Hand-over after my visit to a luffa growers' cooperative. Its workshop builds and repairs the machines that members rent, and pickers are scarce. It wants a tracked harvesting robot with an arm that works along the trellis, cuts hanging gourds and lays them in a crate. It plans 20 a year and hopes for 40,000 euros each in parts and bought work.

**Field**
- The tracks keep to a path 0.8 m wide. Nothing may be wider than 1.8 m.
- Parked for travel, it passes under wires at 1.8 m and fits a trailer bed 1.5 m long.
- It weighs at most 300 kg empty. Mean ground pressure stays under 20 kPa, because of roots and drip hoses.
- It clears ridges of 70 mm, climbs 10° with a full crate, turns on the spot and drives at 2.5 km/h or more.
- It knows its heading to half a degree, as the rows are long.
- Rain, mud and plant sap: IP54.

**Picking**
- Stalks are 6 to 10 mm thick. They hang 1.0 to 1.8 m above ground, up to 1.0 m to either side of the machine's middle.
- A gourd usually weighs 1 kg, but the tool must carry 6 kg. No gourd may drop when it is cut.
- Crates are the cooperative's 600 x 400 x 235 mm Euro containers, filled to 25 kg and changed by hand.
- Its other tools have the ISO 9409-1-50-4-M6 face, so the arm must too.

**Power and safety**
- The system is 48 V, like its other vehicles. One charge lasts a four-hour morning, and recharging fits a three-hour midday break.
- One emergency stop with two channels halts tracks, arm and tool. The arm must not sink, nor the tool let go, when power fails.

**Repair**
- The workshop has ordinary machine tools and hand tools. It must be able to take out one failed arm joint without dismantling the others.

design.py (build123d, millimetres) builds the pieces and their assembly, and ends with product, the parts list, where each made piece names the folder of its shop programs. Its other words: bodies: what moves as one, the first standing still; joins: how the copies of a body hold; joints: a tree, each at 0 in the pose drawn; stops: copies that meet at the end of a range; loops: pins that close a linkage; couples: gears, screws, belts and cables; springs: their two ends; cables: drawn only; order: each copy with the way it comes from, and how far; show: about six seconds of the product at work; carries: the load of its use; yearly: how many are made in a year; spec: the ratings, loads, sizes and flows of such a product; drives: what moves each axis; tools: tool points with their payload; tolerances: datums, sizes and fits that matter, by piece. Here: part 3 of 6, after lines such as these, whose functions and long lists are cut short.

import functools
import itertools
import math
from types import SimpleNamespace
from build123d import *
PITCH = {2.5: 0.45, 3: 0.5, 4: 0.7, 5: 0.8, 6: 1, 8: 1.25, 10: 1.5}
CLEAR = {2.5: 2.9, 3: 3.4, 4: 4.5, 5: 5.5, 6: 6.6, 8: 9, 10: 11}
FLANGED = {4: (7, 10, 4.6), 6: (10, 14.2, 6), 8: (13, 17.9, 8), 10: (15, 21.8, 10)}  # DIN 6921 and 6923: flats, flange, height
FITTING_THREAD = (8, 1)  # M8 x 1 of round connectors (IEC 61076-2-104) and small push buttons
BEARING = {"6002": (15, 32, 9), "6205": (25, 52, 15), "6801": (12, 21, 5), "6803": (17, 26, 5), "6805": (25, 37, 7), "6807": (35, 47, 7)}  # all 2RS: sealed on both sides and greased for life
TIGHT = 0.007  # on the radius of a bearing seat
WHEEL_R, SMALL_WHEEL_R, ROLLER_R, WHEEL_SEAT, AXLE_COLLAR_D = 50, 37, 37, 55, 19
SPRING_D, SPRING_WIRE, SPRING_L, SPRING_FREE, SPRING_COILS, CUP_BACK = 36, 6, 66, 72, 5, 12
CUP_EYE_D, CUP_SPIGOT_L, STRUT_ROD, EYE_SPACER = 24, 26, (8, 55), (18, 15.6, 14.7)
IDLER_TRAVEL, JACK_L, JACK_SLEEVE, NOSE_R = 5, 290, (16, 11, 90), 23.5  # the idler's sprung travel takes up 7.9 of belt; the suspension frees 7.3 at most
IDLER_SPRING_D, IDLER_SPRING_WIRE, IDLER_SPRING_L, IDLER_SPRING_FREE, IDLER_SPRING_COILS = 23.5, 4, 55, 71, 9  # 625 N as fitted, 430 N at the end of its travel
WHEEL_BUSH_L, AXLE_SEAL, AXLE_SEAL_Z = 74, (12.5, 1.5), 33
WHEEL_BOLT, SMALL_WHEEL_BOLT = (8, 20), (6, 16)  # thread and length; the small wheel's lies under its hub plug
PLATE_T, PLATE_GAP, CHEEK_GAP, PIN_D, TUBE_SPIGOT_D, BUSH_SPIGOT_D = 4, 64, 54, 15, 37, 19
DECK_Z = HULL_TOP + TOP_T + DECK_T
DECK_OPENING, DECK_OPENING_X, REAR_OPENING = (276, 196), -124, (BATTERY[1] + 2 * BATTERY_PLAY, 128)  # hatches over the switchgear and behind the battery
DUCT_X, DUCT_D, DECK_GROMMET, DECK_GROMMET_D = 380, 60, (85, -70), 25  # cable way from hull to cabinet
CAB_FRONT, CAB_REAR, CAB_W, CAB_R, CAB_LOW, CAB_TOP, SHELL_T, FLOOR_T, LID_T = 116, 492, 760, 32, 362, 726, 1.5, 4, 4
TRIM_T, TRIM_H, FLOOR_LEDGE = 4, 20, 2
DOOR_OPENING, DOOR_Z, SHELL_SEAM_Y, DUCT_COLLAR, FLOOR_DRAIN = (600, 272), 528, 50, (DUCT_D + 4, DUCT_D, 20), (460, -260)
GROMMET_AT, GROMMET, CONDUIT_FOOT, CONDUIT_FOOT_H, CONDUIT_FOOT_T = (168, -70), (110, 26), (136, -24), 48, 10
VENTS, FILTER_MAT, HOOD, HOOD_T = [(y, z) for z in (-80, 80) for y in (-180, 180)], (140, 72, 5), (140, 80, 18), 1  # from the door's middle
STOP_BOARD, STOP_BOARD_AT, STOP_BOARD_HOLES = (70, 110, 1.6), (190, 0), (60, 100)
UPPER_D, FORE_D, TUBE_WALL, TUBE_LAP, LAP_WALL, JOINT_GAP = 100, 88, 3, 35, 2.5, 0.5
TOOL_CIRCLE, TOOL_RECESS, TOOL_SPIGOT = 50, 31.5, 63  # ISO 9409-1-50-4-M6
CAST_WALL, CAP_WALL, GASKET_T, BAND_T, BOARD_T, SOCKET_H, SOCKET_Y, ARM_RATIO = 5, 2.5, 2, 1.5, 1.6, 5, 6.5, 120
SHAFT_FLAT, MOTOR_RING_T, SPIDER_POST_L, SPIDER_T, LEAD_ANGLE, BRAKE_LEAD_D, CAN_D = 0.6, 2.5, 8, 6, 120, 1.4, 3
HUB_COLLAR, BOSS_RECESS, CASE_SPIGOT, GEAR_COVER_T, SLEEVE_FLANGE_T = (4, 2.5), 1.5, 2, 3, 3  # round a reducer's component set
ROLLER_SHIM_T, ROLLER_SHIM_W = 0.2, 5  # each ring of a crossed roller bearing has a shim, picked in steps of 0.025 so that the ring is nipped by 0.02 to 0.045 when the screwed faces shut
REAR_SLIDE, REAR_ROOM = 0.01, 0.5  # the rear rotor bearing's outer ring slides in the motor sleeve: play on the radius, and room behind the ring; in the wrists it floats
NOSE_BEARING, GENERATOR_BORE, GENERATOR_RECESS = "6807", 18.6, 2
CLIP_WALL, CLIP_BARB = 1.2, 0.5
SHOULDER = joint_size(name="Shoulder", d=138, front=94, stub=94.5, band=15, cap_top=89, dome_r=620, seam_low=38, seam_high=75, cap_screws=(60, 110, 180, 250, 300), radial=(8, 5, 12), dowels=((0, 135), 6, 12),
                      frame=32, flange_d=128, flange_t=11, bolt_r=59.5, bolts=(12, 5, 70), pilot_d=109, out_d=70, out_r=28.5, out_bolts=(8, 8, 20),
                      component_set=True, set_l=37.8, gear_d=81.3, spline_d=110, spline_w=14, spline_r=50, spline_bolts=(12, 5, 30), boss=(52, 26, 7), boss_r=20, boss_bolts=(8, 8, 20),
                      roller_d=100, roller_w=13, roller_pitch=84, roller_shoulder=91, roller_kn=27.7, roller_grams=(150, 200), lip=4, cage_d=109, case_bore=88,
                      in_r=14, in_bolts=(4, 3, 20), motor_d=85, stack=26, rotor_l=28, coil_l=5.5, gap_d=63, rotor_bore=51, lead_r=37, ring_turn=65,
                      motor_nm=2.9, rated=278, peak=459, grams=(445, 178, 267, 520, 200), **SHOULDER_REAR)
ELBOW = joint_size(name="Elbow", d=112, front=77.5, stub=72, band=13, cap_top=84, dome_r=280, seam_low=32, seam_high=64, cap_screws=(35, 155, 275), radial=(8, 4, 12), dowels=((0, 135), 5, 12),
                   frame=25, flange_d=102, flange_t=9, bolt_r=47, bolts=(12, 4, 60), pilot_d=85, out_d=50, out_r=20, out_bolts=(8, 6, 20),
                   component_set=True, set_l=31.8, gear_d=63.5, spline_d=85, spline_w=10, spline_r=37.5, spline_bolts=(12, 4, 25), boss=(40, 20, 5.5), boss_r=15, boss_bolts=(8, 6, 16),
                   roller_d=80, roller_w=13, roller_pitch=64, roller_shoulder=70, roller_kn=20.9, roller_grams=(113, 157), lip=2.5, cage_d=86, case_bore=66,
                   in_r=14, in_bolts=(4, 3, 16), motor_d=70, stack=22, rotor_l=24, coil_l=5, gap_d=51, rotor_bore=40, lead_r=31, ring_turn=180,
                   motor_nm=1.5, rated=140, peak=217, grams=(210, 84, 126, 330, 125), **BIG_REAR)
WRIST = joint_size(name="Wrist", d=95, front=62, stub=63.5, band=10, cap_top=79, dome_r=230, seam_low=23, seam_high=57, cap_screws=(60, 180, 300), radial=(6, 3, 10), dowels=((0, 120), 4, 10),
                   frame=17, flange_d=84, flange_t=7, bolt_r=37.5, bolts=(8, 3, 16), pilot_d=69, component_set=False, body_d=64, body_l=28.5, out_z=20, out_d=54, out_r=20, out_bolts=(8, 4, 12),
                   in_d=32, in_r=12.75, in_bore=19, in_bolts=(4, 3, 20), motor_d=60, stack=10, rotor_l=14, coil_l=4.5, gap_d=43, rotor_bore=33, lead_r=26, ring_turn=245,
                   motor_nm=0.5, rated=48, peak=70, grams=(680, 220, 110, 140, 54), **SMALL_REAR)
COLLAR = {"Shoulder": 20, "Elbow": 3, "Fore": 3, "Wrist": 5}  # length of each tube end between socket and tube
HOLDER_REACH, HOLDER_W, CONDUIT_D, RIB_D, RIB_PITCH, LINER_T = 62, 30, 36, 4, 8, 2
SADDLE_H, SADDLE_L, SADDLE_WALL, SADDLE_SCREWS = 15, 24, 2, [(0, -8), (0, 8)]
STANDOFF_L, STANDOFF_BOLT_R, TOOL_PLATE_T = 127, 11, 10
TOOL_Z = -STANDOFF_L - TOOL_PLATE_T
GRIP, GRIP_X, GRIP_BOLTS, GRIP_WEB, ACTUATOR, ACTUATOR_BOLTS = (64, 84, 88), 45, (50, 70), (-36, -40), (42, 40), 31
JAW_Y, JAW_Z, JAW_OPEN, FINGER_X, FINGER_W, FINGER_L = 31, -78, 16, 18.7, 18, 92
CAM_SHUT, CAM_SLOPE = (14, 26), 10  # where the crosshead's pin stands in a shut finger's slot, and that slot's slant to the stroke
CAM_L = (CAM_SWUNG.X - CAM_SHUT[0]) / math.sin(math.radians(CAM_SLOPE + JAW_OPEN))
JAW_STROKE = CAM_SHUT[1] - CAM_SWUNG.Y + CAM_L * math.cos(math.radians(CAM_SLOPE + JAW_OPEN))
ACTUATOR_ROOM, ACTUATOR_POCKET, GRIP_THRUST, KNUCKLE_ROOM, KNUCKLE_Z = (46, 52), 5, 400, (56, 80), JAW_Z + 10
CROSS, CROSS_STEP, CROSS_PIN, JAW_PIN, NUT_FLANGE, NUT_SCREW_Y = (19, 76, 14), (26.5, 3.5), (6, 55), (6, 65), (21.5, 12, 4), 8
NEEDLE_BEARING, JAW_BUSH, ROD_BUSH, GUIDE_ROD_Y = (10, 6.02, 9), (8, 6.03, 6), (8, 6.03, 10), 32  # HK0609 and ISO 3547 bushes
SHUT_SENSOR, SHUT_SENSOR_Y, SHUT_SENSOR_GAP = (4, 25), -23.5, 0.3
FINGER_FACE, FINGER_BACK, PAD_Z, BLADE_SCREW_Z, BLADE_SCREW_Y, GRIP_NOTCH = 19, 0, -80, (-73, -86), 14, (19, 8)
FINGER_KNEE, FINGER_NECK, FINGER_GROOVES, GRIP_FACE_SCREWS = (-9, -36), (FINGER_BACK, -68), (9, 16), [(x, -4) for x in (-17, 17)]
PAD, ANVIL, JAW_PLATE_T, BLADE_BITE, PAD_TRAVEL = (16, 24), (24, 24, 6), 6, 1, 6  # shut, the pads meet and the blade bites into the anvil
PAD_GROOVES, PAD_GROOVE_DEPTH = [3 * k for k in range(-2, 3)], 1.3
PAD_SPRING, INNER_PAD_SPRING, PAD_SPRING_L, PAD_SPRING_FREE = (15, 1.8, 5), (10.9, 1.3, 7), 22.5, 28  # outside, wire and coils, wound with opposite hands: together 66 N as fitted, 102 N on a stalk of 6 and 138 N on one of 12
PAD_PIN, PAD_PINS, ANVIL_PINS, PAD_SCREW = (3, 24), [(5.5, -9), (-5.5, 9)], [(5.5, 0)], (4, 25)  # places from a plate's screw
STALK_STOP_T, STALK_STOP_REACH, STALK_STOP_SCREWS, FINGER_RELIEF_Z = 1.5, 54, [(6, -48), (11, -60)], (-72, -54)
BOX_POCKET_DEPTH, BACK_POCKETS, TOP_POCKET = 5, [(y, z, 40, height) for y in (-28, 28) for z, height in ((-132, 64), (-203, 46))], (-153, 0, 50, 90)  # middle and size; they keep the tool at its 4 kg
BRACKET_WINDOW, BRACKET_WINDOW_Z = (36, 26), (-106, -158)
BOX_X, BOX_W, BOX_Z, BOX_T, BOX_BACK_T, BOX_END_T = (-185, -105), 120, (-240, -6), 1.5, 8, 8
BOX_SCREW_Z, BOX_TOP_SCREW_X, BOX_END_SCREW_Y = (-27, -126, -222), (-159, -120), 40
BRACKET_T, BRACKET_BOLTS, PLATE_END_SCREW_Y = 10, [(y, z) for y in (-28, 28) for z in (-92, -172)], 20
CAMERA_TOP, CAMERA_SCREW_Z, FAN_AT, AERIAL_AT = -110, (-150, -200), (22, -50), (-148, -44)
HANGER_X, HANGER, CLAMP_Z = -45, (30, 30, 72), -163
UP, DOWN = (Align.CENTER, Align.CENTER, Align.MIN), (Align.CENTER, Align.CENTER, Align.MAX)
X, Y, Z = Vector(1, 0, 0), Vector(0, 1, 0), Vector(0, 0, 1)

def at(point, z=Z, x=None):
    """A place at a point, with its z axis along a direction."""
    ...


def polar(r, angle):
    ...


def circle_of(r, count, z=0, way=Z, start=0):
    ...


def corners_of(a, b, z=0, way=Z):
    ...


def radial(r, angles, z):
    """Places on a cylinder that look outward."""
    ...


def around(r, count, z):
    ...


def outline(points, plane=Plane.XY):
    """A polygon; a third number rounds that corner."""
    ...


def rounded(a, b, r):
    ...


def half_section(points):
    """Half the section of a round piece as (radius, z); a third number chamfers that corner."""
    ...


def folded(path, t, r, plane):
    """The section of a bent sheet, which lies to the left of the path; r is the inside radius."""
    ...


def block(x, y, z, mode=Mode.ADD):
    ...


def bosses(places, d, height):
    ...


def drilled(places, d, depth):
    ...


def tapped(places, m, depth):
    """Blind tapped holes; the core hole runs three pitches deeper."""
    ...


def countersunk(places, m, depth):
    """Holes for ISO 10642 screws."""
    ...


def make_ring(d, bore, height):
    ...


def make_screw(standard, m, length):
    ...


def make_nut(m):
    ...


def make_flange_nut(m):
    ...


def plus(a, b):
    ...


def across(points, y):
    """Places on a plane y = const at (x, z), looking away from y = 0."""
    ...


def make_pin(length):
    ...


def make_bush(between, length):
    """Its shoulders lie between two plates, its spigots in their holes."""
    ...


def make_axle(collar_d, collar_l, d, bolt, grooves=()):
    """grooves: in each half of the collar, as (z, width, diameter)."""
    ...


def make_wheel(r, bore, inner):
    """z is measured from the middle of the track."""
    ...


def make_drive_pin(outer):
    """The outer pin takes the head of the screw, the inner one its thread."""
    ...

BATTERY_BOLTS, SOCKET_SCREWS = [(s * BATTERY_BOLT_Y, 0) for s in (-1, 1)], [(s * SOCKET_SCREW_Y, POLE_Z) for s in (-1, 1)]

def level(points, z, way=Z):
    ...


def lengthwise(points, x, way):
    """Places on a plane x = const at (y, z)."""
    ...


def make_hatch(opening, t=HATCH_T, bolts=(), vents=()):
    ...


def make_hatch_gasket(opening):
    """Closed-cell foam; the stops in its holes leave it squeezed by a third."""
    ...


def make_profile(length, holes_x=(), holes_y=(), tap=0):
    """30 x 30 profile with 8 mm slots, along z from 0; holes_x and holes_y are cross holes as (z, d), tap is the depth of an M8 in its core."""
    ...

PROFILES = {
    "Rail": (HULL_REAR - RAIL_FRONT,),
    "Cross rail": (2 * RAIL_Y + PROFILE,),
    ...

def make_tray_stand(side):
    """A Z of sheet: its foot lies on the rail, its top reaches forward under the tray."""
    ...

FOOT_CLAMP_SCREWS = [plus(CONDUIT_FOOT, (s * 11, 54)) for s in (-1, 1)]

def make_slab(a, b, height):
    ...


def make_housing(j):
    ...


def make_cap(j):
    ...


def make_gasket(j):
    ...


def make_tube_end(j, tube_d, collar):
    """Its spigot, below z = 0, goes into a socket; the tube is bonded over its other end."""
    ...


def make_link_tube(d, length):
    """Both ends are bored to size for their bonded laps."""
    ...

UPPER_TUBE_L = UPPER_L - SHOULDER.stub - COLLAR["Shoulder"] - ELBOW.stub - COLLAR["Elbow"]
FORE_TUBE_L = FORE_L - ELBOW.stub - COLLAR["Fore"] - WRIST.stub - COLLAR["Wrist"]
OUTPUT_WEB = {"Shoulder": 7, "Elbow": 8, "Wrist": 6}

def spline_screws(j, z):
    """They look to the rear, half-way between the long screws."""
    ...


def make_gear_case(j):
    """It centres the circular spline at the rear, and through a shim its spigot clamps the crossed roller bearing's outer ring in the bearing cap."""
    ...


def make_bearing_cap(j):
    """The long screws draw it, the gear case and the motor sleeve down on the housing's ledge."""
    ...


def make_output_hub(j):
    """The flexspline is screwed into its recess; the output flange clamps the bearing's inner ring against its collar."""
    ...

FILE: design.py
def make_gear_cover(j):
    """It keeps the reducer's grease from the motor, and holds the bearing that takes the wave generator's thrust."""
    _, d, width = BEARING[NOSE_BEARING]
    rear, seat, r = j.input_end + 0.5, d / 2 - TIGHT, j.spline_d / 2
    with BuildPart() as cover:
        revolve(half_section([(seat, rear, 0.4), (seat + 2.25, rear), (seat + 2.25, j.spline_z - GEAR_COVER_T), (r, j.spline_z - GEAR_COVER_T), (r, j.spline_z, 0.4), (j.gear_d / 2 + 1, j.spline_z),
                              (j.gear_d / 2 + 1, j.spline_z - 0.8), (seat - 1.5, j.spline_z - 0.8), (seat - 1.5, rear + width), (seat, rear + width)]), Axis.Z)
        drilled(spline_screws(j, j.spline_z - GEAR_COVER_T), CLEAR[j.spline_bolts[1]], GEAR_COVER_T)
    return cover.part


def make_stator(j):
    outer, inner, top = j.motor_d / 2, j.gap_d / 2, j.stack_end + j.stack
    with BuildPart() as stator:
        revolve(half_section([(inner, j.stack_end), (inner + 1.3, j.stack_end), (inner + 1.3, j.stack_end - j.coil_l, 1.3), (outer - 2.2, j.stack_end - j.coil_l, 1.3), (outer - 2.2, j.stack_end), (outer, j.stack_end),
                              (outer, top), (outer - 2.2, top), (outer - 2.2, top + j.coil_l, 1.3), (inner + 1.3, top + j.coil_l, 1.3), (inner + 1.3, top), (inner, top)]), Axis.Z)
    return stator.part


def make_rotor_shaft(j):
    hub, journal, end = j.rotor_bore / 2 - 0.015, j.journal_d / 2, j.board_z + 1
    if j.component_set:  # its nose carries the front bearing and the wave generator
        r, tip = BEARING[NOSE_BEARING][0] / 2, j.spline_z - 0.3
        nose = [(r + 1.5, j.input_end), (r + 1.5, j.input_end + 0.5), (r, j.input_end + 0.5)]
    else:
        r, tip = j.in_bore / 2 - 0.01, j.input_end + 3
        nose = [(r, j.input_end)]
    with BuildPart() as shaft:
        revolve(half_section([(j.shaft_bore / 2, end), (journal, end, 0.4), (journal, j.wall_z), (journal + 1.1, j.wall_z), (journal + 1.1, j.hub_end), (hub, j.hub_end, 0.4), (hub, j.input_end - 2),
                              (hub + 2, j.input_end - 2), (hub + 2, j.input_end), *nose, (r, tip, 0.5), (j.shaft_bore / 2, tip)]), Axis.Z)
        if j.component_set:
            tapped(circle_of(j.in_r, j.in_bolts[0], tip), j.in_bolts[1], 7)
        else:
            drilled(circle_of(j.in_r, j.in_bolts[0], j.input_end), CLEAR[j.in_bolts[1]], j.input_end - j.hub_end)
        block((journal - SHAFT_FLAT, journal + 1), (-10, 10), (end, j.rear - 2), Mode.SUBTRACT)  # flat that drives brake disc and encoder ring
    return shaft.part


def lead_spots(j, side):
    """Where the brake's lead and the motor's three come past the board (side = -1), and where they turn back into their socket (1)."""
    offsets = [3.2 * BRAKE_LEAD_D, *(3.2 * j.phase_d + k * (j.phase_d + 1.5) for k in range(3))]
    return [polar(j.lead_r, LEAD_ANGLE + side * math.degrees(math.asin(s / j.lead_r))) for s in offsets]


def lead_strip(j, side, out):
    """A rectangle round those spots, seen from the rear; it reaches so far outward."""
    a, *_, b = (Vector(x, -y) for x, y in lead_spots(j, side))
    along, outward = (b - a).normalized() * 2.5, (a + b).normalized()
    return outline([tuple(p)[:2] for p in (a - along - outward * 2, b + along - outward * 2, b + along + outward * out, a - along + outward * out)])


def make_motor_sleeve(j):
    pilot, outer, stator = j.pilot_d / 2 - 0.03, max(j.motor_d / 2 + 3, j.post_r + 4.5), j.motor_d / 2 + 0.025
    seat, lip = j.bearing_d / 2 + REAR_SLIDE, j.rear + 2 - REAR_ROOM
    if j.component_set:  # a spigot in the gear case
        step, spigot = j.ledge - 3, j.spline_d / 2 - 0.01
        mouth = [(spigot, j.seat), (spigot, j.seat + 1.5, 0.4), (stator, j.seat + 1.5, 0.5)]
    else:  # a socket for the housed reducer
        step = j.seat - j.body_l - 4
        mouth = [(j.body_d / 2, j.seat, 0.5), (j.body_d / 2, step + 3), (stator, step + 3, 0.5)]
    with BuildPart() as sleeve:
        revolve(half_section([(j.bearing_d / 2 - 1.5, j.rear), (outer, j.rear, 0.5), (outer, step), (pilot, step, 0.5), (pilot, j.ledge), (j.flange_d / 2, j.ledge, 0.4), (j.flange_d / 2, j.seat),
                              *mouth, (stator, j.stack_end), (stator - 1.2, j.stack_end), (stator - 1.2, j.wall_z),
                              (seat, j.wall_z, 0.4), (seat, lip), (j.bearing_d / 2 - 1.5, lip)]), Axis.Z)
        drilled(circle_of(j.bolt_r, j.bolts[0], j.seat), CLEAR[j.bolts[1]], SLEEVE_FLANGE_T)
        tapped(circle_of(j.post_r, 3, j.rear, -Z, 60), 3, j.post_tap)
        with Locations(*circle_of(j.post_r, 3, j.rear + j.post_tap + 1.5, Z, 60)):
            Cone(1.25, 0, 0.75, align=UP, mode=Mode.SUBTRACT)
        drilled(level(lead_spots(j, -1)[1:], j.rear, -Z), j.phase_d + 0.6, j.wall_z - j.rear)
    return sleeve.part


def make_output_flange(j):
    r, top, web, groove = j.socket_d / 2 - 0.06, j.tip + j.band, j.face + OUTPUT_WEB[j.name], j.mouth_d / 2 - 1.7
    land, bore, pilot = j.mouth_d / 2 - 0.25, j.tube_journal_d / 2, j.out_d / 2 + 0.01
    if j.component_set:  # through a shim its pilot ring presses on the bearing's inner ring
        ring = j.roller_z + j.roller_w + ROLLER_SHIM_T
        back = [(pilot, ring, 0.4), (pilot + HUB_COLLAR[0], ring), (pilot + HUB_COLLAR[0], j.face + 1), (land, j.face + 1, 0.5)]
    else:
        back = [(pilot, j.face - 2, 0.4), (land, j.face - 2, 0.5)]
    with BuildPart() as flange:
        revolve(half_section([(bore, j.face, 0.2), (pilot, j.face), *back, (land, j.front - 6), (groove, j.front - 6),
                              (groove, j.front - 3.2), (land, j.front - 3.2), (land, j.front - 0.5), (r, j.front - 0.5), (r, top, 0.6), (r - 10, top, 0.5), (r - 10, web), (bore, web)]), Axis.Z)
        drilled(circle_of(j.out_r, j.out_bolts[0], web), CLEAR[j.out_bolts[1]], OUTPUT_WEB[j.name])
        drilled(around(j.socket_d / 2, j.radial[0], j.tip - j.screw_z), j.radial[1], 12)
        drilled(radial(j.socket_d / 2, [-a for a in j.dowels[0]], top - j.band / 2), j.dowels[1], 12)
    return flange.part


def make_cable_tube(j):
    """It brings the output's angle to the rear. One journal is pressed into the output flange up to its shoulder; the other carries the encoder ring and runs in the spider's bearing."""
    r, bore, journal, web = j.tube_d / 2, j.tube_d / 2 - j.tube_wall, j.tube_journal_d / 2, j.face + OUTPUT_WEB[j.name]
    with BuildPart() as tube:
        revolve(half_section([(bore, j.tube_end, 0.4), (journal, j.tube_end, 0.3), (journal, j.ring_z), (r, j.ring_z), (r, j.face), (journal + 0.02, j.face), (journal + 0.02, web, 0.3), (bore, web, 0.4)]), Axis.Z)
        drilled([ring_seat(j) * ring_screw(j)], 2.05, j.ring_d / 2)
    return tube.part


def make_spider(j):
    """Three arms on the board's posts hold the cable tube's bearing; z = 0 is the side toward the board."""
    _, d, width = BEARING[j.tube_bearing]
    with BuildPart() as spider:
        with BuildSketch():
            Circle(d / 2 + 3.5)
            with PolarLocations(j.post_r / 2 + 4, 3, start_angle=60):
                SlotCenterToCenter(j.post_r - 8, 8)
        extrude(amount=-SPIDER_T)
        revolve(half_section([(0, 0), (d / 2 + 0.3, 0), (d / 2 - TIGHT, -0.3), (d / 2 - TIGHT, -width), (d / 2 - 1.5, -width), (d / 2 - 1.5, -SPIDER_T), (0, -SPIDER_T)]), Axis.Z, mode=Mode.SUBTRACT)
        drilled(circle_of(j.post_r, 3, start=60), CLEAR[3], SPIDER_T)
    return spider.part


def make_brake(j):
    """z = 0 lies on the motor sleeve; the disc runs between the flange and the sprung armature."""
    r, bore = j.brake_d / 2, j.journal_d / 2 + 1
    with BuildPart() as brake:
        add(make_ring(j.board_d, j.journal_d + 4, 3))
        extrude(lead_strip(j, -1, 14), amount=3, both=True, mode=Mode.SUBTRACT)  # way for the leads
        revolve(half_section([(r, 0), (r, j.brake_l, 1), (bore, j.brake_l), (bore, 6.2), (r - 2, 6.2), (r - 2, 0)]), Axis.Z)
        drilled(circle_of(j.post_r, 3, 3, start=60), CLEAR[3], 3)
        x, y = lead_spots(j, -1)[0]
        with Locations(at((x, -y, 7), Z, (x, -y, 0)) * Pos(-1.5, 0, 0)):
            Box(6, 1.6, 4, align=UP)  # outlet of the coil's lead
    return brake.part


def make_keyed_disc(j, d, height):
    with BuildPart() as disc:
        with BuildSketch():
            Circle(d / 2)
            with BuildSketch(mode=Mode.SUBTRACT):
                Circle(j.journal_d / 2 + 0.02)
                with Locations((j.journal_d / 2 + 2.02 - SHAFT_FLAT, 0)):
                    Rectangle(4, d, mode=Mode.SUBTRACT)
        extrude(amount=height)
    return disc.part


def ring_seat(j):
    """Turned so that a key reaches the set screw between the board's posts and sockets."""
    return at(Z * j.ring_z, -Z, X) * Rot(0, 0, j.ring_turn)


def ring_screw(j):
    return at((j.ring_d / 2, 0, 2.5), X)


def make_output_ring(j):
    """Its set screw's dog point enters a hole in the cable tube, so that the zero is kept when the board behind it is changed."""
    with BuildPart() as ring:
        Cylinder(j.ring_d / 2, 5, align=UP)
        Hole(j.tube_journal_d / 2 + 0.015)
        drilled([ring_screw(j)], 3, j.ring_d / 2)
    return ring.part


def make_servo_board(j):
    """z = 0 is the side toward the motor. It carries both read heads, six transistors and the controller; all its keyed sockets are on the side toward the cap."""
    r = j.socket_r
    with BuildPart() as board:
        Cylinder(j.board_d / 2, BOARD_T, align=UP)
        Hole(j.tube_d / 2 + 1)
        drilled(circle_of(j.post_r, 3, BOARD_T, start=60), 3.2, BOARD_T)
        extrude(lead_strip(j, -1, 14), amount=BOARD_T, both=True, mode=Mode.SUBTRACT)
        extrude(lead_strip(j, 1, 4), amount=BOARD_T + SOCKET_H, dir=Z)
        with Locations((0, j.ring_d / 2 - 3, BOARD_T / 2)):
            Box(5, 4, BOARD_T + 1.2)
        with Locations(*[Rot(0, 0, a) * Pos(r, 0, BOARD_T) for a in range(80, 161, 16)]):
            Box(6, 5, 1.2, align=UP)
        with Locations(*[Rot(0, 0, a) * Pos(r, 0, 0) for a in (100, 140)]):
            Box(9, 9, 1.5, align=DOWN)
        with Locations(*[(r, s * SOCKET_Y, BOARD_T) for s in (-1, 1)]):
            Box(8, 12, SOCKET_H, align=UP)
    return board.part


def make_link_plug(d, length):
    """A round keyed plug and its socket, mated. Either half passes through a cable tube on its finished lead."""
    with BuildPart() as plug:
        revolve(half_section([(0, -length / 2), (d / 2, -length / 2, 0.4), (d / 2, length / 2, 0.4), (0, length / 2)]), Axis.Z)
    return plug.part


def stub_lane(j):
    """How far from the axis the leads pass the motor."""
    return min(j.r - CAST_WALL - 4, j.motor_d / 2 + 12)


def stub_plug(j):
    """The plug lies across the bottom of the stub, just behind its socket."""
    return at(((j.r - CAST_WALL + j.stub - j.band) / 2, 0, j.plug_z), Y)


def make_plug_clip(j):
    """Its foam pad follows the stub's bore."""
    (x, _, z), r, bore = stub_plug(j).position, j.plug[0] / 2, (j.socket_d - 5) / 2
    with BuildPart() as clip:
        block((x - 4, x + 4), (-6, 6), (-bore, z))
        with Locations(stub_plug(j)):
            Cylinder(r + CLIP_WALL, 12)
            Cylinder(r, 12, mode=Mode.SUBTRACT)
        block((x - r + CLIP_BARB, x + r - CLIP_BARB), (-6, 6), (z, z + 2 * r), Mode.SUBTRACT)
        with Locations(at(X * x, X)):
            Cylinder(bore, 4 * r, mode=Mode.INTERSECT)
    return clip.part


# ================================================================ conduit holders
def clamp_ring(centre):
    with BuildSketch() as ring:
        with Locations(centre):
            Circle(CONDUIT_D / 2 + 12)
            RectangleRounded(18, CONDUIT_D + 44, 5)
    return ring.sketch


def conduit_grip(mouth, length):
    """A bore with a ridge half-way, which snaps between two of the conduit's ribs."""
    r, half = CONDUIT_D / 2 + 0.5, length / 2
    revolve(mouth * half_section([(0, 0), (r, 0), (r, 2 - half), (r - 1.5, 0.5 - half), (r - 1.5, -0.5 - half), (r, -2 - half), (r, -length), (0, -length)]), Axis(mouth), mode=Mode.SUBTRACT)


HOLDER_SCREW = at((HOLDER_REACH + 9, -CONDUIT_D / 2 - 15, 0), X)


def make_holder():
    """z runs along the arm's tube, whose liner is at x = 0; the foot stands on its saddle."""
    with BuildPart() as holder:
        extrude(clamp_ring((HOLDER_REACH, 0)), amount=HOLDER_W / 2, both=True)
        extrude(outline([(SADDLE_H, -SADDLE_L / 2), (HOLDER_REACH - 18, -20), (HOLDER_REACH - 18, 20), (SADDLE_H, SADDLE_L / 2)]), amount=HOLDER_W / 2, both=True)
        drilled([(HOLDER_REACH, 0, HOLDER_W / 2)], CONDUIT_D + 4, HOLDER_W)
        drilled(lengthwise(SADDLE_SCREWS, SADDLE_H, -X), 2.7, 17)
        drilled([HOLDER_SCREW], 2.7, 18)
        for s in (-1, 1):
            block((SADDLE_H + 4, 32), (s * 6, s * 25), (-11, 11), Mode.SUBTRACT)
            block((HOLDER_REACH - 3, HOLDER_REACH + 3), (s * (CONDUIT_D / 2 + 19), s * 45), (-4, 4), Mode.SUBTRACT)
    return holder.part


def make_holder_saddle():
    """A piece of box tube under each holder; the steel band passes through it."""
    with BuildPart() as saddle:
        with BuildSketch(Plane.XZ):
            with Locations((SADDLE_H / 2, 0)):
                Rectangle(SADDLE_H, HOLDER_W)
                Rectangle(SADDLE_H - 2 * SADDLE_WALL, HOLDER_W - 2 * SADDLE_WALL, mode=Mode.SUBTRACT)
        extrude(amount=SADDLE_L / 2, both=True)
        drilled(lengthwise(SADDLE_SCREWS, SADDLE_H, X), 3.8, SADDLE_WALL)
        drilled(lengthwise(SADDLE_SCREWS, 0, -X), 7.5, SADDLE_WALL)  # way for the screws
    return saddle.part


def make_hose_clamp(tube_d):
    r = tube_d / 2 + LINER_T
    toe = Vector(r + SADDLE_WALL, SADDLE_L / 2)
    leave = math.degrees(math.atan2(toe.Y, toe.X) + math.acos(r / toe.length))
    with BuildPart() as clamp:
        with BuildSketch():
            for grow, mode in ((0.8, Mode.ADD), (0, Mode.SUBTRACT)):
                with BuildLine():
                    Polyline(polar(r + grow, -leave), (toe.X + grow, -toe.Y - grow / 2), (toe.X + grow, toe.Y + grow / 2), polar(r + grow, leave))
                    ThreePointArc(polar(r + grow, leave), (-r - grow, 0), polar(r + grow, -leave))
                make_face(mode=mode)
        extrude(amount=7, both=True)
        with Locations(Rot(0, 0, -125) * Pos(r + 6.3, 0)):  # worm housing and screw
            Box(12, 22, 16)
            Cylinder(4.5, 38, rotation=(90, 0, 0))
    return clamp.part


def make_conduit_protector():
    with BuildPart() as ball:
        Sphere(CONDUIT_D / 2 + 7)
        Hole((CONDUIT_D - RIB_D) / 2)
    return ball.part


def make_inline_plug():
    with BuildPart() as plug:
        Box(20, 10, 20)
        fillet(plug.edges().filter_by(Axis.Z), 2)
        Hole(2.5)
    return plug.part


def make_conduit_foot():
    with BuildPart() as foot:
        extrude(Pos(0, 0, CONDUIT_FOOT_H) * clamp_ring((0, 0)), amount=12, both=True)
        block((-18, 18), (24, 62), (0, CONDUIT_FOOT_T))
        block((-14, 14), (24, 42), (0, CONDUIT_FOOT_H + 12))
        conduit_grip(Pos(0, 0, CONDUIT_FOOT_H + 12), 24)
        drilled(level([(x - CONDUIT_FOOT[0], y - CONDUIT_FOOT[1]) for x, y in FOOT_CLAMP_SCREWS], CONDUIT_FOOT_T), CLEAR[4], CONDUIT_FOOT_T)
    return foot.part


CONDUIT_END, CLAMP_SCREWS = (-18, -68), [(HANGER_X - 9, CLAMP_Z)]


def make_conduit_clamp():
    """A lip round the hanger's corner keeps it from turning on its one screw."""
    (x, y), corner = CONDUIT_END, HANGER_X + HANGER[0] / 2 + 0.2
    with BuildPart() as clamp:
        edge = [(HANGER_X - 17, -HANGER[1] / 2), (HANGER_X - 17, y - 24, 4), (x + 40, y - 24, 16), (x + 40, y + 24, 10), (x + 10, y + 24, 6), (corner + 6, -HANGER[1] / 2 - 6, 6), (corner + 6, -3, 2), (corner, -3), (corner, -HANGER[1] / 2)]
        extrude(outline(edge, Plane.XY.offset(CLAMP_Z)), amount=16, both=True)
        conduit_grip(Pos(x, y, CLAMP_Z + 16), 32)
        with Locations(*across(CLAMP_SCREWS, y - 24)):
            CounterBoreHole(CLEAR[5] / 2, 4.8, 7)
    return clamp.part


# ================================================================ tool
GRIP_SCREWS = [(GRIP_X + i * GRIP_BOLTS[0] / 2, k * GRIP_BOLTS[1] / 2) for i in (-1, 1) for k in (-1, 1)]
HANGER_SCREWS = [(HANGER_X - 5, s * 8) for s in (-1, 1)]
PLATE_END_SCREWS = [(s * PLATE_END_SCREW_Y, TOOL_Z + TOOL_PLATE_T / 2) for s in (-1, 1)]
SENSOR_SCREWS = [(HANGER_X + s * 9, s * 9) for s in (-1, 1)]
BOX_BACK = BOX_X[1] - BOX_BACK_T
BOX_INNER_W = BOX_W - 2 * BOX_T
BOX_END_Z = (BOX_Z[0] + BOX_END_T / 2, BOX_Z[1] - BOX_END_T / 2)
BOX_END_SCREWS = [(s * BOX_END_SCREW_Y, z) for s in (-1, 1) for z in BOX_END_Z]
BOX_SIDE_SCREWS = [(BOX_X[1] - BOX_BACK_T / 2, z) for z in BOX_SCREW_Z]
BOX_TOP_SCREWS = [(x, BOX_END_Z[1]) for x in BOX_TOP_SCREW_X]
CAMERA_SCREWS = [(0, z) for z in CAMERA_SCREW_Z]
FAN_SCREWS = [plus(FAN_AT, (s * 16, s * 16)) for s in (-1, 1)]
BOX_PORT = (-36, -30)


def make_standoff():
    spigot = TOOL_RECESS / 2 - 0.04  # an easy fit, so that the dowel goes in beside it
    with BuildPart() as standoff:
        revolve(half_section([(0, -STANDOFF_L), (16.5, -STANDOFF_L, 0.5), (16.5, -9), (33, -9, 0.5), (33, 0, 0.5), (spigot, 0), (spigot, 5, 0.6), (0, 5)]), Axis.Z)
        drilled(circle_of(TOOL_CIRCLE / 2, 4, start=45), CLEAR[6], 9)
        drilled([(TOOL_CIRCLE / 2, 0, 0)], 6, 9)
        tapped(circle_of(STANDOFF_BOLT_R, 4, -STANDOFF_L, -Z, 45), 4, 12)
    return standoff.part


def make_tool_plate():
    front, rear, y = BOX_X[1] + BRACKET_T, GRIP_X + GRIP[0] / 2, GRIP[1] / 2
    with BuildPart() as plate:
        extrude(outline([(front, -30), (-10, -30, 10), (8, -y, 10), (rear, -y, 4), (rear, y, 4), (8, y, 10), (-10, 30, 10), (front, 30)], Plane.XY.offset(TOOL_Z)), amount=TOOL_PLATE_T, dir=Z)
        countersunk(circle_of(STANDOFF_BOLT_R, 4, TOOL_Z, -Z, 45), 4, TOOL_PLATE_T)
        drilled(level(GRIP_SCREWS + HANGER_SCREWS, -STANDOFF_L), CLEAR[4], TOOL_PLATE_T)
        tapped(lengthwise(PLATE_END_SCREWS, front, -X), 5, 12)
        extrude(Pos(GRIP_X, 0, TOOL_Z) * rounded(*ACTUATOR_ROOM, 7), amount=ACTUATOR_POCKET, dir=Z, mode=Mode.SUBTRACT)  # room for the actuator's end
    return plate.part


GRIP_ROOM, GRIP_PLUG = (GRIP[0] - 8, GRIP[1] - 6), at((GRIP[0] / 2, -8, -15), X, Y)
GUIDE_RODS, SHUT_SENSOR_Z = [(0, s * GUIDE_ROD_Y) for s in (-1, 1)], JAW_Z + CAM_SHUT[1] + CROSS[2] / 2 + SHUT_SENSOR_GAP


def make_gripper_body():
    """z = 0 is its top. The actuator sits above the web, the crosshead and the fingers' levers below it."""
    with BuildPart() as body:
        with BuildSketch():
            RectangleRounded(*GRIP[:2], 4)
        extrude(amount=-GRIP[2])
        with BuildSketch():
            RectangleRounded(*ACTUATOR_ROOM, 7)
        extrude(amount=GRIP_WEB[0], mode=Mode.SUBTRACT)
        with BuildSketch(Plane.XY.offset(GRIP_WEB[1])):
            RectangleRounded(*GRIP_ROOM, 7)
        extrude(amount=-GRIP[2], mode=Mode.SUBTRACT)
        with BuildSketch(Plane.XY.offset(KNUCKLE_Z)):
            RectangleRounded(*KNUCKLE_ROOM, 2)
        extrude(amount=-GRIP[2], mode=Mode.SUBTRACT)
        block((-GRIP_NOTCH[0] / 2, GRIP_NOTCH[0] / 2), (-GRIP[1], GRIP[1]), (-GRIP[2], GRIP_NOTCH[1] - GRIP[2]), Mode.SUBTRACT)
        drilled(level(GUIDE_RODS, 0), ROD_BUSH[0], -GRIP_WEB[1])
        drilled([(0, SHUT_SENSOR_Y, GRIP_WEB[0])], SHUT_SENSOR[0] + 0.1, 5)
        drilled([(0, 0, GRIP_WEB[0])], 22.1, 5)
        drilled([GRIP_PLUG], FITTING_THREAD[0], 12)
        tapped(corners_of(*GRIP_BOLTS), 4, 12)
        drilled(corners_of(ACTUATOR_BOLTS, ACTUATOR_BOLTS, GRIP_WEB[0]), CLEAR[3], 5)
        drilled(lengthwise([(s * JAW_Y, JAW_Z) for s in (-1, 1)], GRIP[0] / 2, X), JAW_PIN[0] - 0.02, GRIP[0])  # light press on the pivot pins
        tapped(across(GRIP_FACE_SCREWS, -GRIP[1] / 2), 3, 8)
    return body.part


def make_elbow_plug():
    """Its stem reaches through the gripper's wall to the actuator."""
    with BuildPart() as plug:
        revolve(half_section([(0, (ACTUATOR[0] - GRIP[0]) / 2), (4, (ACTUATOR[0] - GRIP[0]) / 2, 0.5), (4, 0), (5.5, 0), (5.5, 11.5, 1), (0, 11.5)]), Axis.Z)
        bosses([at((0, 0, 6), Y)], 9, 24)
    return plug.part


def make_actuator():
    with BuildPart() as motor:  # NEMA 17 face
        Box(ACTUATOR[0], ACTUATOR[0], ACTUATOR[1], align=UP)
        chamfer(motor.edges().filter_by(Axis.Z), 4)
        Cylinder(11, 2, align=DOWN)
        revolve(half_section([(0, -2), (3.05, -2), (3.05, 4.9), (10.3, 4.9), (10.3, 28.1), (0, 28.1)]), Axis.Z, mode=Mode.SUBTRACT)
        drilled(corners_of(ACTUATOR_BOLTS, ACTUATOR_BOLTS, 0, -Z), 3, 5)
    return motor.part


CROSS_Z, NUT_SCREWS = JAW_Z + CAM_SHUT[1] - JAW_STROKE, [(0, s * NUT_SCREW_Y) for s in (-1, 1)]


def make_lead_screw():
    """With the motor's rotor."""
    low = CROSS_Z - CROSS[2] / 2 - GRIP_WEB[0] - 2
    with BuildPart() as screw:
        revolve(half_section([(0, low), (3, low, 0.5), (3, 5), (10, 5), (10, 28), (0, 28)]), Axis.Z)
    return screw.part


def make_lead_nut():
    z, (d, flats, t) = CROSS[2] / 2, NUT_FLANGE
    with BuildPart() as nut:
        revolve(half_section([(3.03, -z), (5, -z, 0.4), (5, z), (d / 2, z), (d / 2, z + t), (3.03, z + t)]), Axis.Z)
        Box(flats, d + 1, 2 * (z + t), mode=Mode.INTERSECT)
        drilled(level(NUT_SCREWS, z + t), 3, t)
    return nut.part


def make_crosshead():
    """Its two rods take the moment between cutting and holding fingers. Its pins turn in needle bearings and so roll in the fingers' slots; the body's walls keep them in."""
    width, length, height = CROSS
    with BuildPart() as head:
        Box(*CROSS)
        Hole(5.05)
        for s in (-1, 1):  # steps that clear the fingers' pivot pins
            block((-width, width), (s * CROSS_STEP[0], s * length), (-height, CROSS_STEP[1] - height / 2), Mode.SUBTRACT)
        drilled(level(NUT_SCREWS, height / 2), CLEAR[3], height)
        drilled(level(GUIDE_RODS, height / 2), CROSS_PIN[0] - 0.03, height)
        drilled(lengthwise([(s * (JAW_Y - CAM_SHUT[0]), 0) for s in (-1, 1)], width / 2, X), NEEDLE_BEARING[0] - 0.02, width)
    return head.part


CAM_MIDDLE = plus(CAM_SHUT, polar(-CAM_L / 2, 90 - CAM_SLOPE))
FINGER_SLANT = (Vector(FINGER_NECK) - Vector(FINGER_KNEE)).normalized()


def finger_grooves(out=1):
    """The middles of the two grooves across a finger's back, so far outside it."""
    return [xyz(Vector(FINGER_KNEE) + FINGER_SLANT * s + FINGER_SLANT.cross(Z) * out)[:2] for s in FINGER_GROOVES]


def jaw_face(y, points=((0, 0),)):
    """Places on a finger that look at the other jaw, from the screw of its plate."""
    return [at((0, y, PAD_Z), Y, -X) * Pos(*p) for p in points]


def finger_outline():
    """About its pivot, as it stands when shut; +y points to the other jaw."""
    tail = [(-4, -12, 8), (-7, -3, 7), (-7, 4, 7), (-1, 11, 8), (5, 33, 6), (21.5, 33, 6), (19, 6, 8), (9, -8, 10)]
    return outline(tail + [(9, -30, 12), (FINGER_FACE, -60, 10), (FINGER_FACE, -FINGER_L, 1), (FINGER_BACK, -FINGER_L, 1), (*FINGER_NECK, 6), (*FINGER_KNEE, 14)], Plane.YZ)


def finger_blank():
    """The crosshead's pin wedges the tail outward as it rises in the slot, whose ends are the stops."""
    with BuildPart() as finger:
        extrude(finger_outline(), amount=FINGER_W / 2, both=True)
        with BuildSketch(Plane.YZ):
            with Locations(CAM_MIDDLE):
                SlotCenterToCenter(CAM_L, CROSS_PIN[0] + 0.1, rotation=90 - CAM_SLOPE)
        extrude(amount=FINGER_W, both=True, mode=Mode.SUBTRACT)
        drilled([at(X * FINGER_W / 2, X)], JAW_BUSH[0], FINGER_W)
        drilled(lengthwise(finger_grooves(), FINGER_W / 2, X), 4, FINGER_W)
    return finger.part


def make_finger():
    """It carries the blade or the anvil."""
    with BuildPart() as finger:
        add(finger_blank())
        drilled(lengthwise([(BLADE_SCREW_Y, z) for z in BLADE_SCREW_Z], FINGER_W / 2, X), 3, FINGER_W)
        drilled(jaw_face(FINGER_FACE), CLEAR[3], FINGER_FACE)
        drilled(jaw_face(FINGER_FACE, ANVIL_PINS), PAD_PIN[0] + 0.05, 8)
    return finger.part


def make_holding_finger():
    """Its pad floats on two nested springs and two pins. Its side is relieved where the other jaw's stalk stop passes."""
    with BuildPart() as finger:
        add(finger_blank())
        drilled(jaw_face(FINGER_FACE), PAD_SPRING[0] + 0.5, PAD_SPRING_L - PAD_TRAVEL)
        drilled(jaw_face(FINGER_FACE), PAD_SCREW[0] + 0.2, FINGER_FACE)
        drilled(jaw_face(FINGER_FACE, PAD_PINS), PAD_PIN[0] + 0.05, FINGER_FACE)
        drilled(lengthwise(STALK_STOP_SCREWS, FINGER_W / 2, X), 3, FINGER_W)
        block((-FINGER_W / 2, -PAD[0] / 2), (-10, FINGER_FACE), FINGER_RELIEF_Z, Mode.SUBTRACT)
    return finger.part


def make_stalk_stop():
    """The two overlap behind the pads even when the jaws are open, so that no stalk slips past the blade."""
    z = PAD_Z + PAD[1] / 2 + 0.5
    with BuildPart() as stop:
        extrude(outline([(0, -43, 3), (11, -43, 3), (18, z + 6, 4), (STALK_STOP_REACH, z + 4, 2), (STALK_STOP_REACH, z, 1), (9, z, 3), (1, -51, 3)], Plane.YZ), amount=STALK_STOP_T, dir=X)
        drilled(lengthwise(STALK_STOP_SCREWS, STALK_STOP_T, X), CLEAR[3], STALK_STOP_T)
    return stop.part


def make_shoulder_screw(d, length):
    with BuildPart() as screw:
        revolve(half_section([(0, -length - 3.8), (1.5, -length - 3.8), (1.5, -length), (d / 2, -length), (d / 2, 0), (3.5, 0), (3.5, 2.5, 0.3), (0, 2.5)]), Axis.Z)
        with BuildSketch(Plane.XY.offset(2.5)):
            RegularPolygon(1.25, 6, major_radius=False)
        extrude(amount=-1.6, mode=Mode.SUBTRACT)
    return screw.part


def make_jaw_plate(lining, pins):
    """About its screw; what is wider than a pad reaches toward +x, under the blade."""
    with BuildPart() as plate:
        extrude(Pos((lining[0] - PAD[0]) / 2, 0) * rounded(*lining[:2], 2), amount=JAW_PLATE_T)
        Hole(1.5)
        drilled(level(pins, JAW_PLATE_T), PAD_PIN[0] + 0.02, JAW_PLATE_T)
    return plate.part


def make_pad():
    """Its teeth lie across the stalk and bite into its skin."""
    with BuildPart() as pad:
        add(make_jaw_plate(PAD, PAD_PINS))
        for x in PAD_GROOVES:
            groove = [(x, JAW_PLATE_T - PAD_GROOVE_DEPTH), (x + PAD_GROOVE_DEPTH, JAW_PLATE_T), (x - PAD_GROOVE_DEPTH, JAW_PLATE_T)]
            extrude(outline(groove, Plane.XZ), amount=PAD[1], both=True, mode=Mode.SUBTRACT)
    return pad.part


def make_anvil():
    with BuildPart() as anvil:
        extrude(Pos((ANVIL[0] - PAD[0]) / 2, 0) * rounded(*ANVIL[:2], 2), amount=ANVIL[2])
    return anvil.part


def make_pad_coils(d, wire, _):
    return make_ring(d, d - 2 * wire, PAD_SPRING_L)  # the room that the coils take as fitted


BLADE_T, BLADE_BEVEL, BLADE_EDGE, BLADE_W = 1.5, 20, 2 * JAW_Y - FINGER_FACE - JAW_PLATE_T - ANVIL[2] + BLADE_BITE - BLADE_SCREW_Y, 24


def make_blade():
    """About the middle of its screws; the edge looks toward +y."""
    with BuildPart() as blade:
        extrude(outline([(-5, 0), (BLADE_EDGE, 0), (BLADE_EDGE - BLADE_T / math.tan(math.radians(BLADE_BEVEL)), BLADE_T), (-5, BLADE_T)], Plane.YZ), amount=BLADE_W / 2, both=True)
        drilled([(z - sum(BLADE_SCREW_Z) / 2, 0, BLADE_T) for z in BLADE_SCREW_Z], CLEAR[3], BLADE_T)
    return blade.part


def make_hanger():
    with BuildPart() as hanger:
        with Locations((HANGER_X, 0, TOOL_Z)):
            Box(*HANGER, align=DOWN)
        tapped(level(HANGER_SCREWS, TOOL_Z), 4, 8)
        tapped(level(SENSOR_SCREWS, TOOL_Z - HANGER[2], -Z), 3, 9)
        tapped(across(CLAMP_SCREWS, -HANGER[1] / 2), 5, 12)
    return hanger.part


def make_range_sensor():
    with BuildPart() as sensor:
        Box(28, 30, 32, align=DOWN)
        chamfer(sensor.edges().filter_by(Axis.Z), 1.5)
        drilled([at((0, 0, -32), -Z)], 12, 1)
        drilled(across([(x, z) for x in (-8, 8) for z in (-5, -27)], -15), 3, 2)
        with Locations(*level([(x - HANGER_X, y) for x, y in SENSOR_SCREWS], -32, -Z)):
            CounterBoreHole(CLEAR[3] / 2, 3, 8)
    return sensor.part


def make_box_bracket():
    with BuildPart() as bracket:
        extrude(outline([(-38, -184, 6), (38, -184, 6), (38, -80, 6), (-38, -80, 6)], Plane.YZ.offset(BOX_X[1])), amount=BRACKET_T, dir=X)
        drilled(lengthwise(BRACKET_BOLTS, BOX_X[1], -X), CLEAR[5], BRACKET_T)
        countersunk(lengthwise(PLATE_END_SCREWS, BOX_X[1], -X), 5, BRACKET_T)
        with BuildSketch(Plane.YZ.offset(BOX_X[1])):
            with Locations(*[(0, z) for z in BRACKET_WINDOW_Z]):
                RectangleRounded(*BRACKET_WINDOW, 6)
        extrude(amount=BRACKET_T, mode=Mode.SUBTRACT)
    return bracket.part

def make_box_back():
    with BuildPart() as back:
        block((BOX_BACK, BOX_X[1]), (-BOX_INNER_W / 2, BOX_INNER_W / 2), BOX_Z)
        drilled(lengthwise(BRACKET_BOLTS, BOX_X[1], X), 5, BOX_BACK_T)
        drilled(lengthwise(BOX_END_SCREWS, BOX_X[1], X), CLEAR[3], BOX_BACK_T)
        drilled(lengthwise(FAN_SCREWS, BOX_X[1], X), 3, BOX_BACK_T)
        drilled(lengthwise([plus(FAN_AT, polar(12, 60 * k)) for k in range(6)], BOX_X[1], X), 8, BOX_BACK_T)  # fan outlet
        drilled(lengthwise([BOX_PORT], BOX_X[1], X), 20, BOX_BACK_T)
        countersunk(lengthwise(CAMERA_SCREWS, BOX_X[1], X), 4, BOX_BACK_T)
        tapped(across(BOX_SIDE_SCREWS, BOX_INNER_W / 2) + across(BOX_SIDE_SCREWS, -BOX_INNER_W / 2), 3, 8)
        with BuildSketch(Plane.YZ.offset(BOX_BACK)):
            for y, z, *size in BACK_POCKETS:
                with Locations((y, z)):
                    RectangleRounded(*size, 7)
        extrude(amount=BOX_POCKET_DEPTH, mode=Mode.SUBTRACT)
    return back.part


def make_box_end(top):
    front, y = BOX_X[0] + BOX_T + 0.2, BOX_INNER_W / 2
    with BuildPart() as end:
        extrude(outline([(front, -y, 3), (BOX_BACK, -y), (BOX_BACK, y), (front, y, 3)], Plane.XY.offset(BOX_END_Z[top])), amount=BOX_END_T / 2, both=True)
        tapped(lengthwise([p for p in BOX_END_SCREWS if p[1] == BOX_END_Z[top]], BOX_BACK, X), 3, 10)
        if top:
            tapped(across(BOX_TOP_SCREWS, y) + across(BOX_TOP_SCREWS, -y), 3, 8)
            with BuildSketch(Plane((*TOP_POCKET[:2], BOX_Z[1] - BOX_END_T))):
                RectangleRounded(*TOP_POCKET[2:], 7)
            extrude(amount=BOX_POCKET_DEPTH, mode=Mode.SUBTRACT)
        else:
            with BuildSketch(Plane.XY.offset(BOX_Z[0])):
                with Locations((BOX_BACK - 32, 8)):
                    RectangleRounded(30, 72, 6)  # the camera looks through here
            extrude(amount=BOX_END_T, mode=Mode.SUBTRACT)
            drilled(level([AERIAL_AT], BOX_Z[0], -Z), 6, BOX_END_T)
    return end.part


def make_box_shell():
    y = BOX_W / 2
    vents = [(-160 + 4.1 * column, -32 - 9 * row - 4.5 * (column % 2)) for column in range(11) for row in range(8 - column % 2)]
    with BuildPart() as shell:
        extrude(folded([(BOX_X[1], y), (BOX_X[0], y), (BOX_X[0], -y), (BOX_X[1], -y)], BOX_T, 2, Plane.XY.offset(BOX_Z[0])), amount=BOX_Z[1] - BOX_Z[0], dir=Z)
        with BuildSketch(Plane.XZ.offset(y)):
            with Locations(*vents):
                SlotOverall(5.6, 3, rotation=90)
        extrude(amount=-BOX_T, mode=Mode.SUBTRACT)
        drilled(across(BOX_SIDE_SCREWS + BOX_TOP_SCREWS, y) + across(BOX_SIDE_SCREWS + BOX_TOP_SCREWS, -y), CLEAR[3], BOX_T)
    return shell.part


def make_camera():
    with BuildPart() as camera:
        block((BOX_BACK - 58, BOX_BACK), (-34, 50), (BOX_Z[0] + 14, CAMERA_TOP))
        bosses(level([(BOX_BACK - 32, y) for y in (-16, 8, 32)], BOX_Z[0] + 14, -Z), 18, 5)
        drilled(lengthwise(CAMERA_SCREWS, BOX_BACK, X), 4, 10)
    return camera.part


def make_fan():
    with BuildPart() as fan:
        with BuildSketch():
            RectangleRounded(40, 40, 3)
            Circle(18.5, mode=Mode.SUBTRACT)
            Circle(9)
            with PolarLocations(14, 7):
                Rectangle(13, 4, rotation=25)
        extrude(amount=10)
        drilled(corners_of(32, 32, 10), CLEAR[3], 10)
    return fan.part


def make_aerial():
    with BuildPart() as aerial:
        revolve(half_section([(0, -8), (3, -8), (3, 0), (4, 0), (4, 4), (2.8, 6), (2.2, 70, 1), (0, 70)]), Axis.Z)
    return aerial.part


# ================================================================ the pieces of each family
def make_stop_board():
    with BuildPart() as board:
        Box(*STOP_BOARD, align=UP)
        drilled(corners_of(*STOP_BOARD_HOLES, STOP_BOARD[2]), 3.2, STOP_BOARD[2])
    return board.part


def make_frame_pin():
    return make_pin(PLATE_GAP)


def make_cheek_pin():
    return make_pin(CHEEK_GAP)


def make_wheel_axle():
    return make_axle(AXLE_COLLAR_D, CHEEK_GAP + 2 * (PLATE_T - BEARING["6002"][2]), 15, WHEEL_BOLT)


def make_small_axle():
    return make_axle(PIN_D - 0.06, WHEEL_BUSH_L, 11.98, SMALL_WHEEL_BOLT, [(AXLE_SEAL_Z - 10, 6, AXLE_SEAL[0]), (AXLE_SEAL_Z, 2, AXLE_SEAL[0])])  # a store of grease behind each seal


def make_roller_pin():
    return make_pin(PLATE_GAP)


def make_pivot_bush():
    return make_bush(CHEEK_GAP, PLATE_GAP)


def make_wheel_bush():
    return make_bush(PLATE_GAP, WHEEL_BUSH_L)


def make_eye_spacer():
    return make_ring(*EYE_SPACER)


def make_jack_sleeve():
    return make_ring(*JACK_SLEEVE)


def make_road_wheel():
    return make_wheel(WHEEL_R, 15, CHEEK_GAP / 2 + PLATE_T)


def make_small_wheel():
    return make_wheel(SMALL_WHEEL_R, 12, WHEEL_BUSH_L / 2)


def make_spring():
    return make_ring(SPRING_D, SPRING_D - 2 * SPRING_WIRE, SPRING_L)  # the room that the coils take as fitted


def make_idler_spring():
    return make_ring(IDLER_SPRING_D, IDLER_SPRING_D - 2 * IDLER_SPRING_WIRE, IDLER_SPRING_L)  # the room that the coils take as fitted


def make_outer_drive_pin():
    return make_drive_pin(True)


def make_inner_drive_pin():
    return make_drive_pin(False)


def make_shaft_washer():
    return make_ring(38, CLEAR[8], 4)


def make_bar_spacer():
    return make_ring(24, CLEAR[6], TRIM_T)


def make_rail():
    return make_profile(*PROFILES["Rail"])


def make_cross_rail():
    return make_profile(*PROFILES["Cross rail"])


def make_crossbar():
    return make_profile(*PROFILES["Crossbar"])


def make_lower_bar():
    return make_profile(*PROFILES["Lower bar"])


def make_rear_bar():
    return make_profile(*PROFILES["Rear bar"])


def make_rear_post():
    return make_profile(*PROFILES["Rear post"])


def make_boom():
    return make_profile(*PROFILES["Boom"])


def make_duct_sleeve():
    return make_ring(DUCT_D + 10, DUCT_D - 2, CAB_LOW - FLOOR_T - DECK_Z + 1)  # squeezed between deck and cabinet


def make_duct_collar():
    return make_ring(*DUCT_COLLAR)


def make_door():
    return make_hatch(DOOR_OPENING, SHELL_T, vents=VENTS)


def make_door_gasket():
    return make_hatch_gasket(DOOR_OPENING)


def make_deck_hatch():
    return make_hatch(DECK_OPENING)


def make_rear_hatch():
    return make_hatch(REAR_OPENING, bolts=BATTERY_BOLTS)


def make_deck_hatch_gasket():
    return make_hatch_gasket(DECK_OPENING)


def make_rear_hatch_gasket():
    return make_hatch_gasket(REAR_OPENING)


def make_anvil_plate():
    return make_jaw_plate(ANVIL, ANVIL_PINS)


def make_pad_spring():
    return make_pad_coils(*PAD_SPRING)


def make_inner_pad_spring():
    return make_pad_coils(*INNER_PAD_SPRING)


def make_filter_mat():
    return make_slab(*FILTER_MAT)


def make_left_tray_stand():
    return make_tray_stand(-1)


def make_right_tray_stand():
    return make_tray_stand(1)


def make_upper_tube():
    return make_link_tube(UPPER_D, UPPER_TUBE_L)


def make_forearm_tube():
    return make_link_tube(FORE_D, FORE_TUBE_L)


def make_shoulder_tube_end():
    return make_tube_end(SHOULDER, UPPER_D, COLLAR["Shoulder"])


def make_elbow_tube_end():
    return make_tube_end(ELBOW, UPPER_D, COLLAR["Elbow"])


def make_forearm_tube_end():
    return make_tube_end(ELBOW, FORE_D, COLLAR["Fore"])


def make_wrist_tube_end():
    return make_tube_end(WRIST, FORE_D, COLLAR["Wrist"])


def make_box_top():
    return make_box_end(1)


def make_box_bottom():
    return make_box_end(0)


def make_shoulder_housing():
    return make_housing(SHOULDER)


def make_shoulder_cap():
    return make_cap(SHOULDER)


def make_shoulder_gasket():
    return make_gasket(SHOULDER)


def make_shoulder_motor_sleeve():
    return make_motor_sleeve(SHOULDER)


def make_shoulder_rotor_shaft():
    return make_rotor_shaft(SHOULDER)


def make_shoulder_gear_case():
    return make_gear_case(SHOULDER)


def make_shoulder_gear_cover():
    return make_gear_cover(SHOULDER)


def make_shoulder_bearing_cap():
    return make_bearing_cap(SHOULDER)


def make_shoulder_output_hub():
    return make_output_hub(SHOULDER)


def make_shoulder_output_flange():
    return make_output_flange(SHOULDER)


def make_shoulder_cable_tube():
    return make_cable_tube(SHOULDER)


def make_shoulder_spider():
    return make_spider(SHOULDER)


def make_elbow_housing():
    return make_housing(ELBOW)


def make_elbow_cap():
    return make_cap(ELBOW)


def make_elbow_gasket():
    return make_gasket(ELBOW)


def make_elbow_motor_sleeve():
    return make_motor_sleeve(ELBOW)


def make_elbow_rotor_shaft():
    return make_rotor_shaft(ELBOW)


def make_elbow_gear_case():
    return make_gear_case(ELBOW)


def make_elbow_gear_cover():
    return make_gear_cover(ELBOW)


def make_elbow_bearing_cap():
    return make_bearing_cap(ELBOW)


def make_elbow_output_hub():
    return make_output_hub(ELBOW)


def make_elbow_output_flange():
    return make_output_flange(ELBOW)


def make_elbow_cable_tube():
    return make_cable_tube(ELBOW)


def make_elbow_spider():
    return make_spider(ELBOW)


def make_wrist_housing():
    return make_housing(WRIST)


def make_wrist_cap():
    return make_cap(WRIST)


def make_wrist_gasket():
    return make_gasket(WRIST)


def make_wrist_motor_sleeve():
    return make_motor_sleeve(WRIST)


def make_wrist_rotor_shaft():
    return make_rotor_shaft(WRIST)


def make_wrist_output_flange():
    return make_output_flange(WRIST)


def make_wrist_cable_tube():
    return make_cable_tube(WRIST)


def make_wrist_spider():
    return make_spider(WRIST)


# ================================================================ parts list
PIECES, MAKERS, PLACES, BODIES, JOINS, JOINTS, COUPLES, DRIVES, STOPS, SPRINGS, SPRUNG, LOOPS = {}, {}, {}, {"hull": []}, [], [], [], [], [], [], [], []
STEEL, STRONG_STEEL, SHEET_STEEL, SHAFT_STEEL = "mild steel S235", "structural steel S355", "steel DC01", "steel C45"
ALU, STRONG_ALU, SHEET_ALU, PROFILE_ALU, CAST_ALU = "aluminium 6061-T6", "aluminium 7075-T6", "aluminium 5052-H32", "aluminium 6063-T6", "aluminium A356"  # the castings are treated to T6 before they are machined
WHITE, PALE_BLUE, TUBE_GREY, BLACK = "#e6e9ee paint", "#b3cbe0 paint", "#b6c1cb paint", "#1d1e22 anodised"


def made(material, finish, *names, **words):
    for name in names:
        folder = name.lower().replace(" ", "_")
        PIECES[name], MAKERS[name] = dict(folder=folder, material=material, finish=finish, **words), (globals()["make_" + folder], ())


def bought(name, what, material, finish, grams, make, *sizes, **words):
    PIECES[name], MAKERS[name] = dict(bought=what, material=material, finish=finish, grams=grams, **words), (make, sizes)
    return name


def standard(name, what, make, *sizes):
    PIECES[name], MAKERS[name] = dict(bought=what, **({"finish": "zinc steel"} if what.startswith(("ISO", "TAPPING")) else {})), (make, sizes)
    return name


def xyz(v):
    return [round(c, 4) + 0.0 for c in Vector(v)]


def threads(places, m, depth, male=False, pitch=None):
    return [{"male": male, "d": m, "pitch": pitch or PITCH[m], "from": xyz(p.position), "to": xyz((p * Pos(0, 0, -depth)).position)} for p in places]


# Screws are class 8.8, but 12.9 where they go into a reducer's or an output hub's steel; every screw without a serrated flange is set with medium threadlocker.
def cap(m, length):
    return standard(f"Cap screw M{m}x{length}", f"ISO4762 M{m}x{length}", make_screw, "ISO4762", m, length)


def button(m, length):
    return standard(f"Button screw M{m}x{length}", f"ISO7380 M{m}x{length}", make_screw, "ISO7380", m, length)


def sunk(m, length):
    return standard(f"Countersunk screw M{m}x{length}", f"ISO10642 M{m}x{length}", make_screw, "ISO10642", m, length)


def flanged(m, length):
    return bought(f"Flange bolt M{m}x{length}", f"hexagon flange bolt DIN6921 M{m}x{length}, serrated, fully threaded", "steel", "zinc steel", round(m * m * (length + 2.5 * m) / 160), make_screw, "DIN6921", m, length, threads=threads([Pos()], m, length, True))


def nut(m):
    return standard(f"Nut M{m}", f"ISO4032 M{m}", make_nut, m)


def flange_nut(m):
    return bought(f"Flange nut M{m}", f"serrated flange nut M{m}, class 8, zinc plated", "steel", "zinc steel", round(m * m / 10, 1), make_flange_nut, m, threads=threads([at((0, 0, 0), -Z)], m, FLANGED[m][2]))


def make_dowel(d, length):
    with BuildPart() as pin:
        revolve(half_section([(0, 0), (d / 2, 0, 0.4), (d / 2, length, 0.4), (0, length)]), Axis.Z)
    return pin.part


def dowel(d, length):
    return standard(f"Dowel {d}x{length}", f"ISO2338 {d}x{length}", make_dowel, d, length)


def hardened_pin(d, length):
    return bought(f"Hardened pin {d}x{length}", f"hardened dowel pin {d} m6 x {length}, steel, ISO 8734", "hardened steel", "bright steel", round(d * d * length / 162), make_dowel, d, length)


def guide_pin(d, length):
    return bought(f"Guide pin {d}x{length}", f"dowel pin {d} h8 x {length}, stainless steel, ISO 2338", "stainless steel", "stainless steel", round(d * d * length / 162, 1), make_dowel, d, length)


def ground_pin(d, length):
    return bought(f"Ground pin {d}x{length}", f"hardened and ground pin {d} h6 x {length}, stainless steel 440C", "hardened stainless steel", "bright steel", round(d * d * length / 162), make_dowel, d, length)


def dry_bush(d, bore, length):
    return bought(f"Dry bush {bore:.0f}x{d}x{length}", f"wrapped plain bush {bore:.0f} x {d} x {length}, bronze with PTFE, ISO 3547", "bronze", "bronze", round(length / 6, 1), make_ring, d, bore, length)
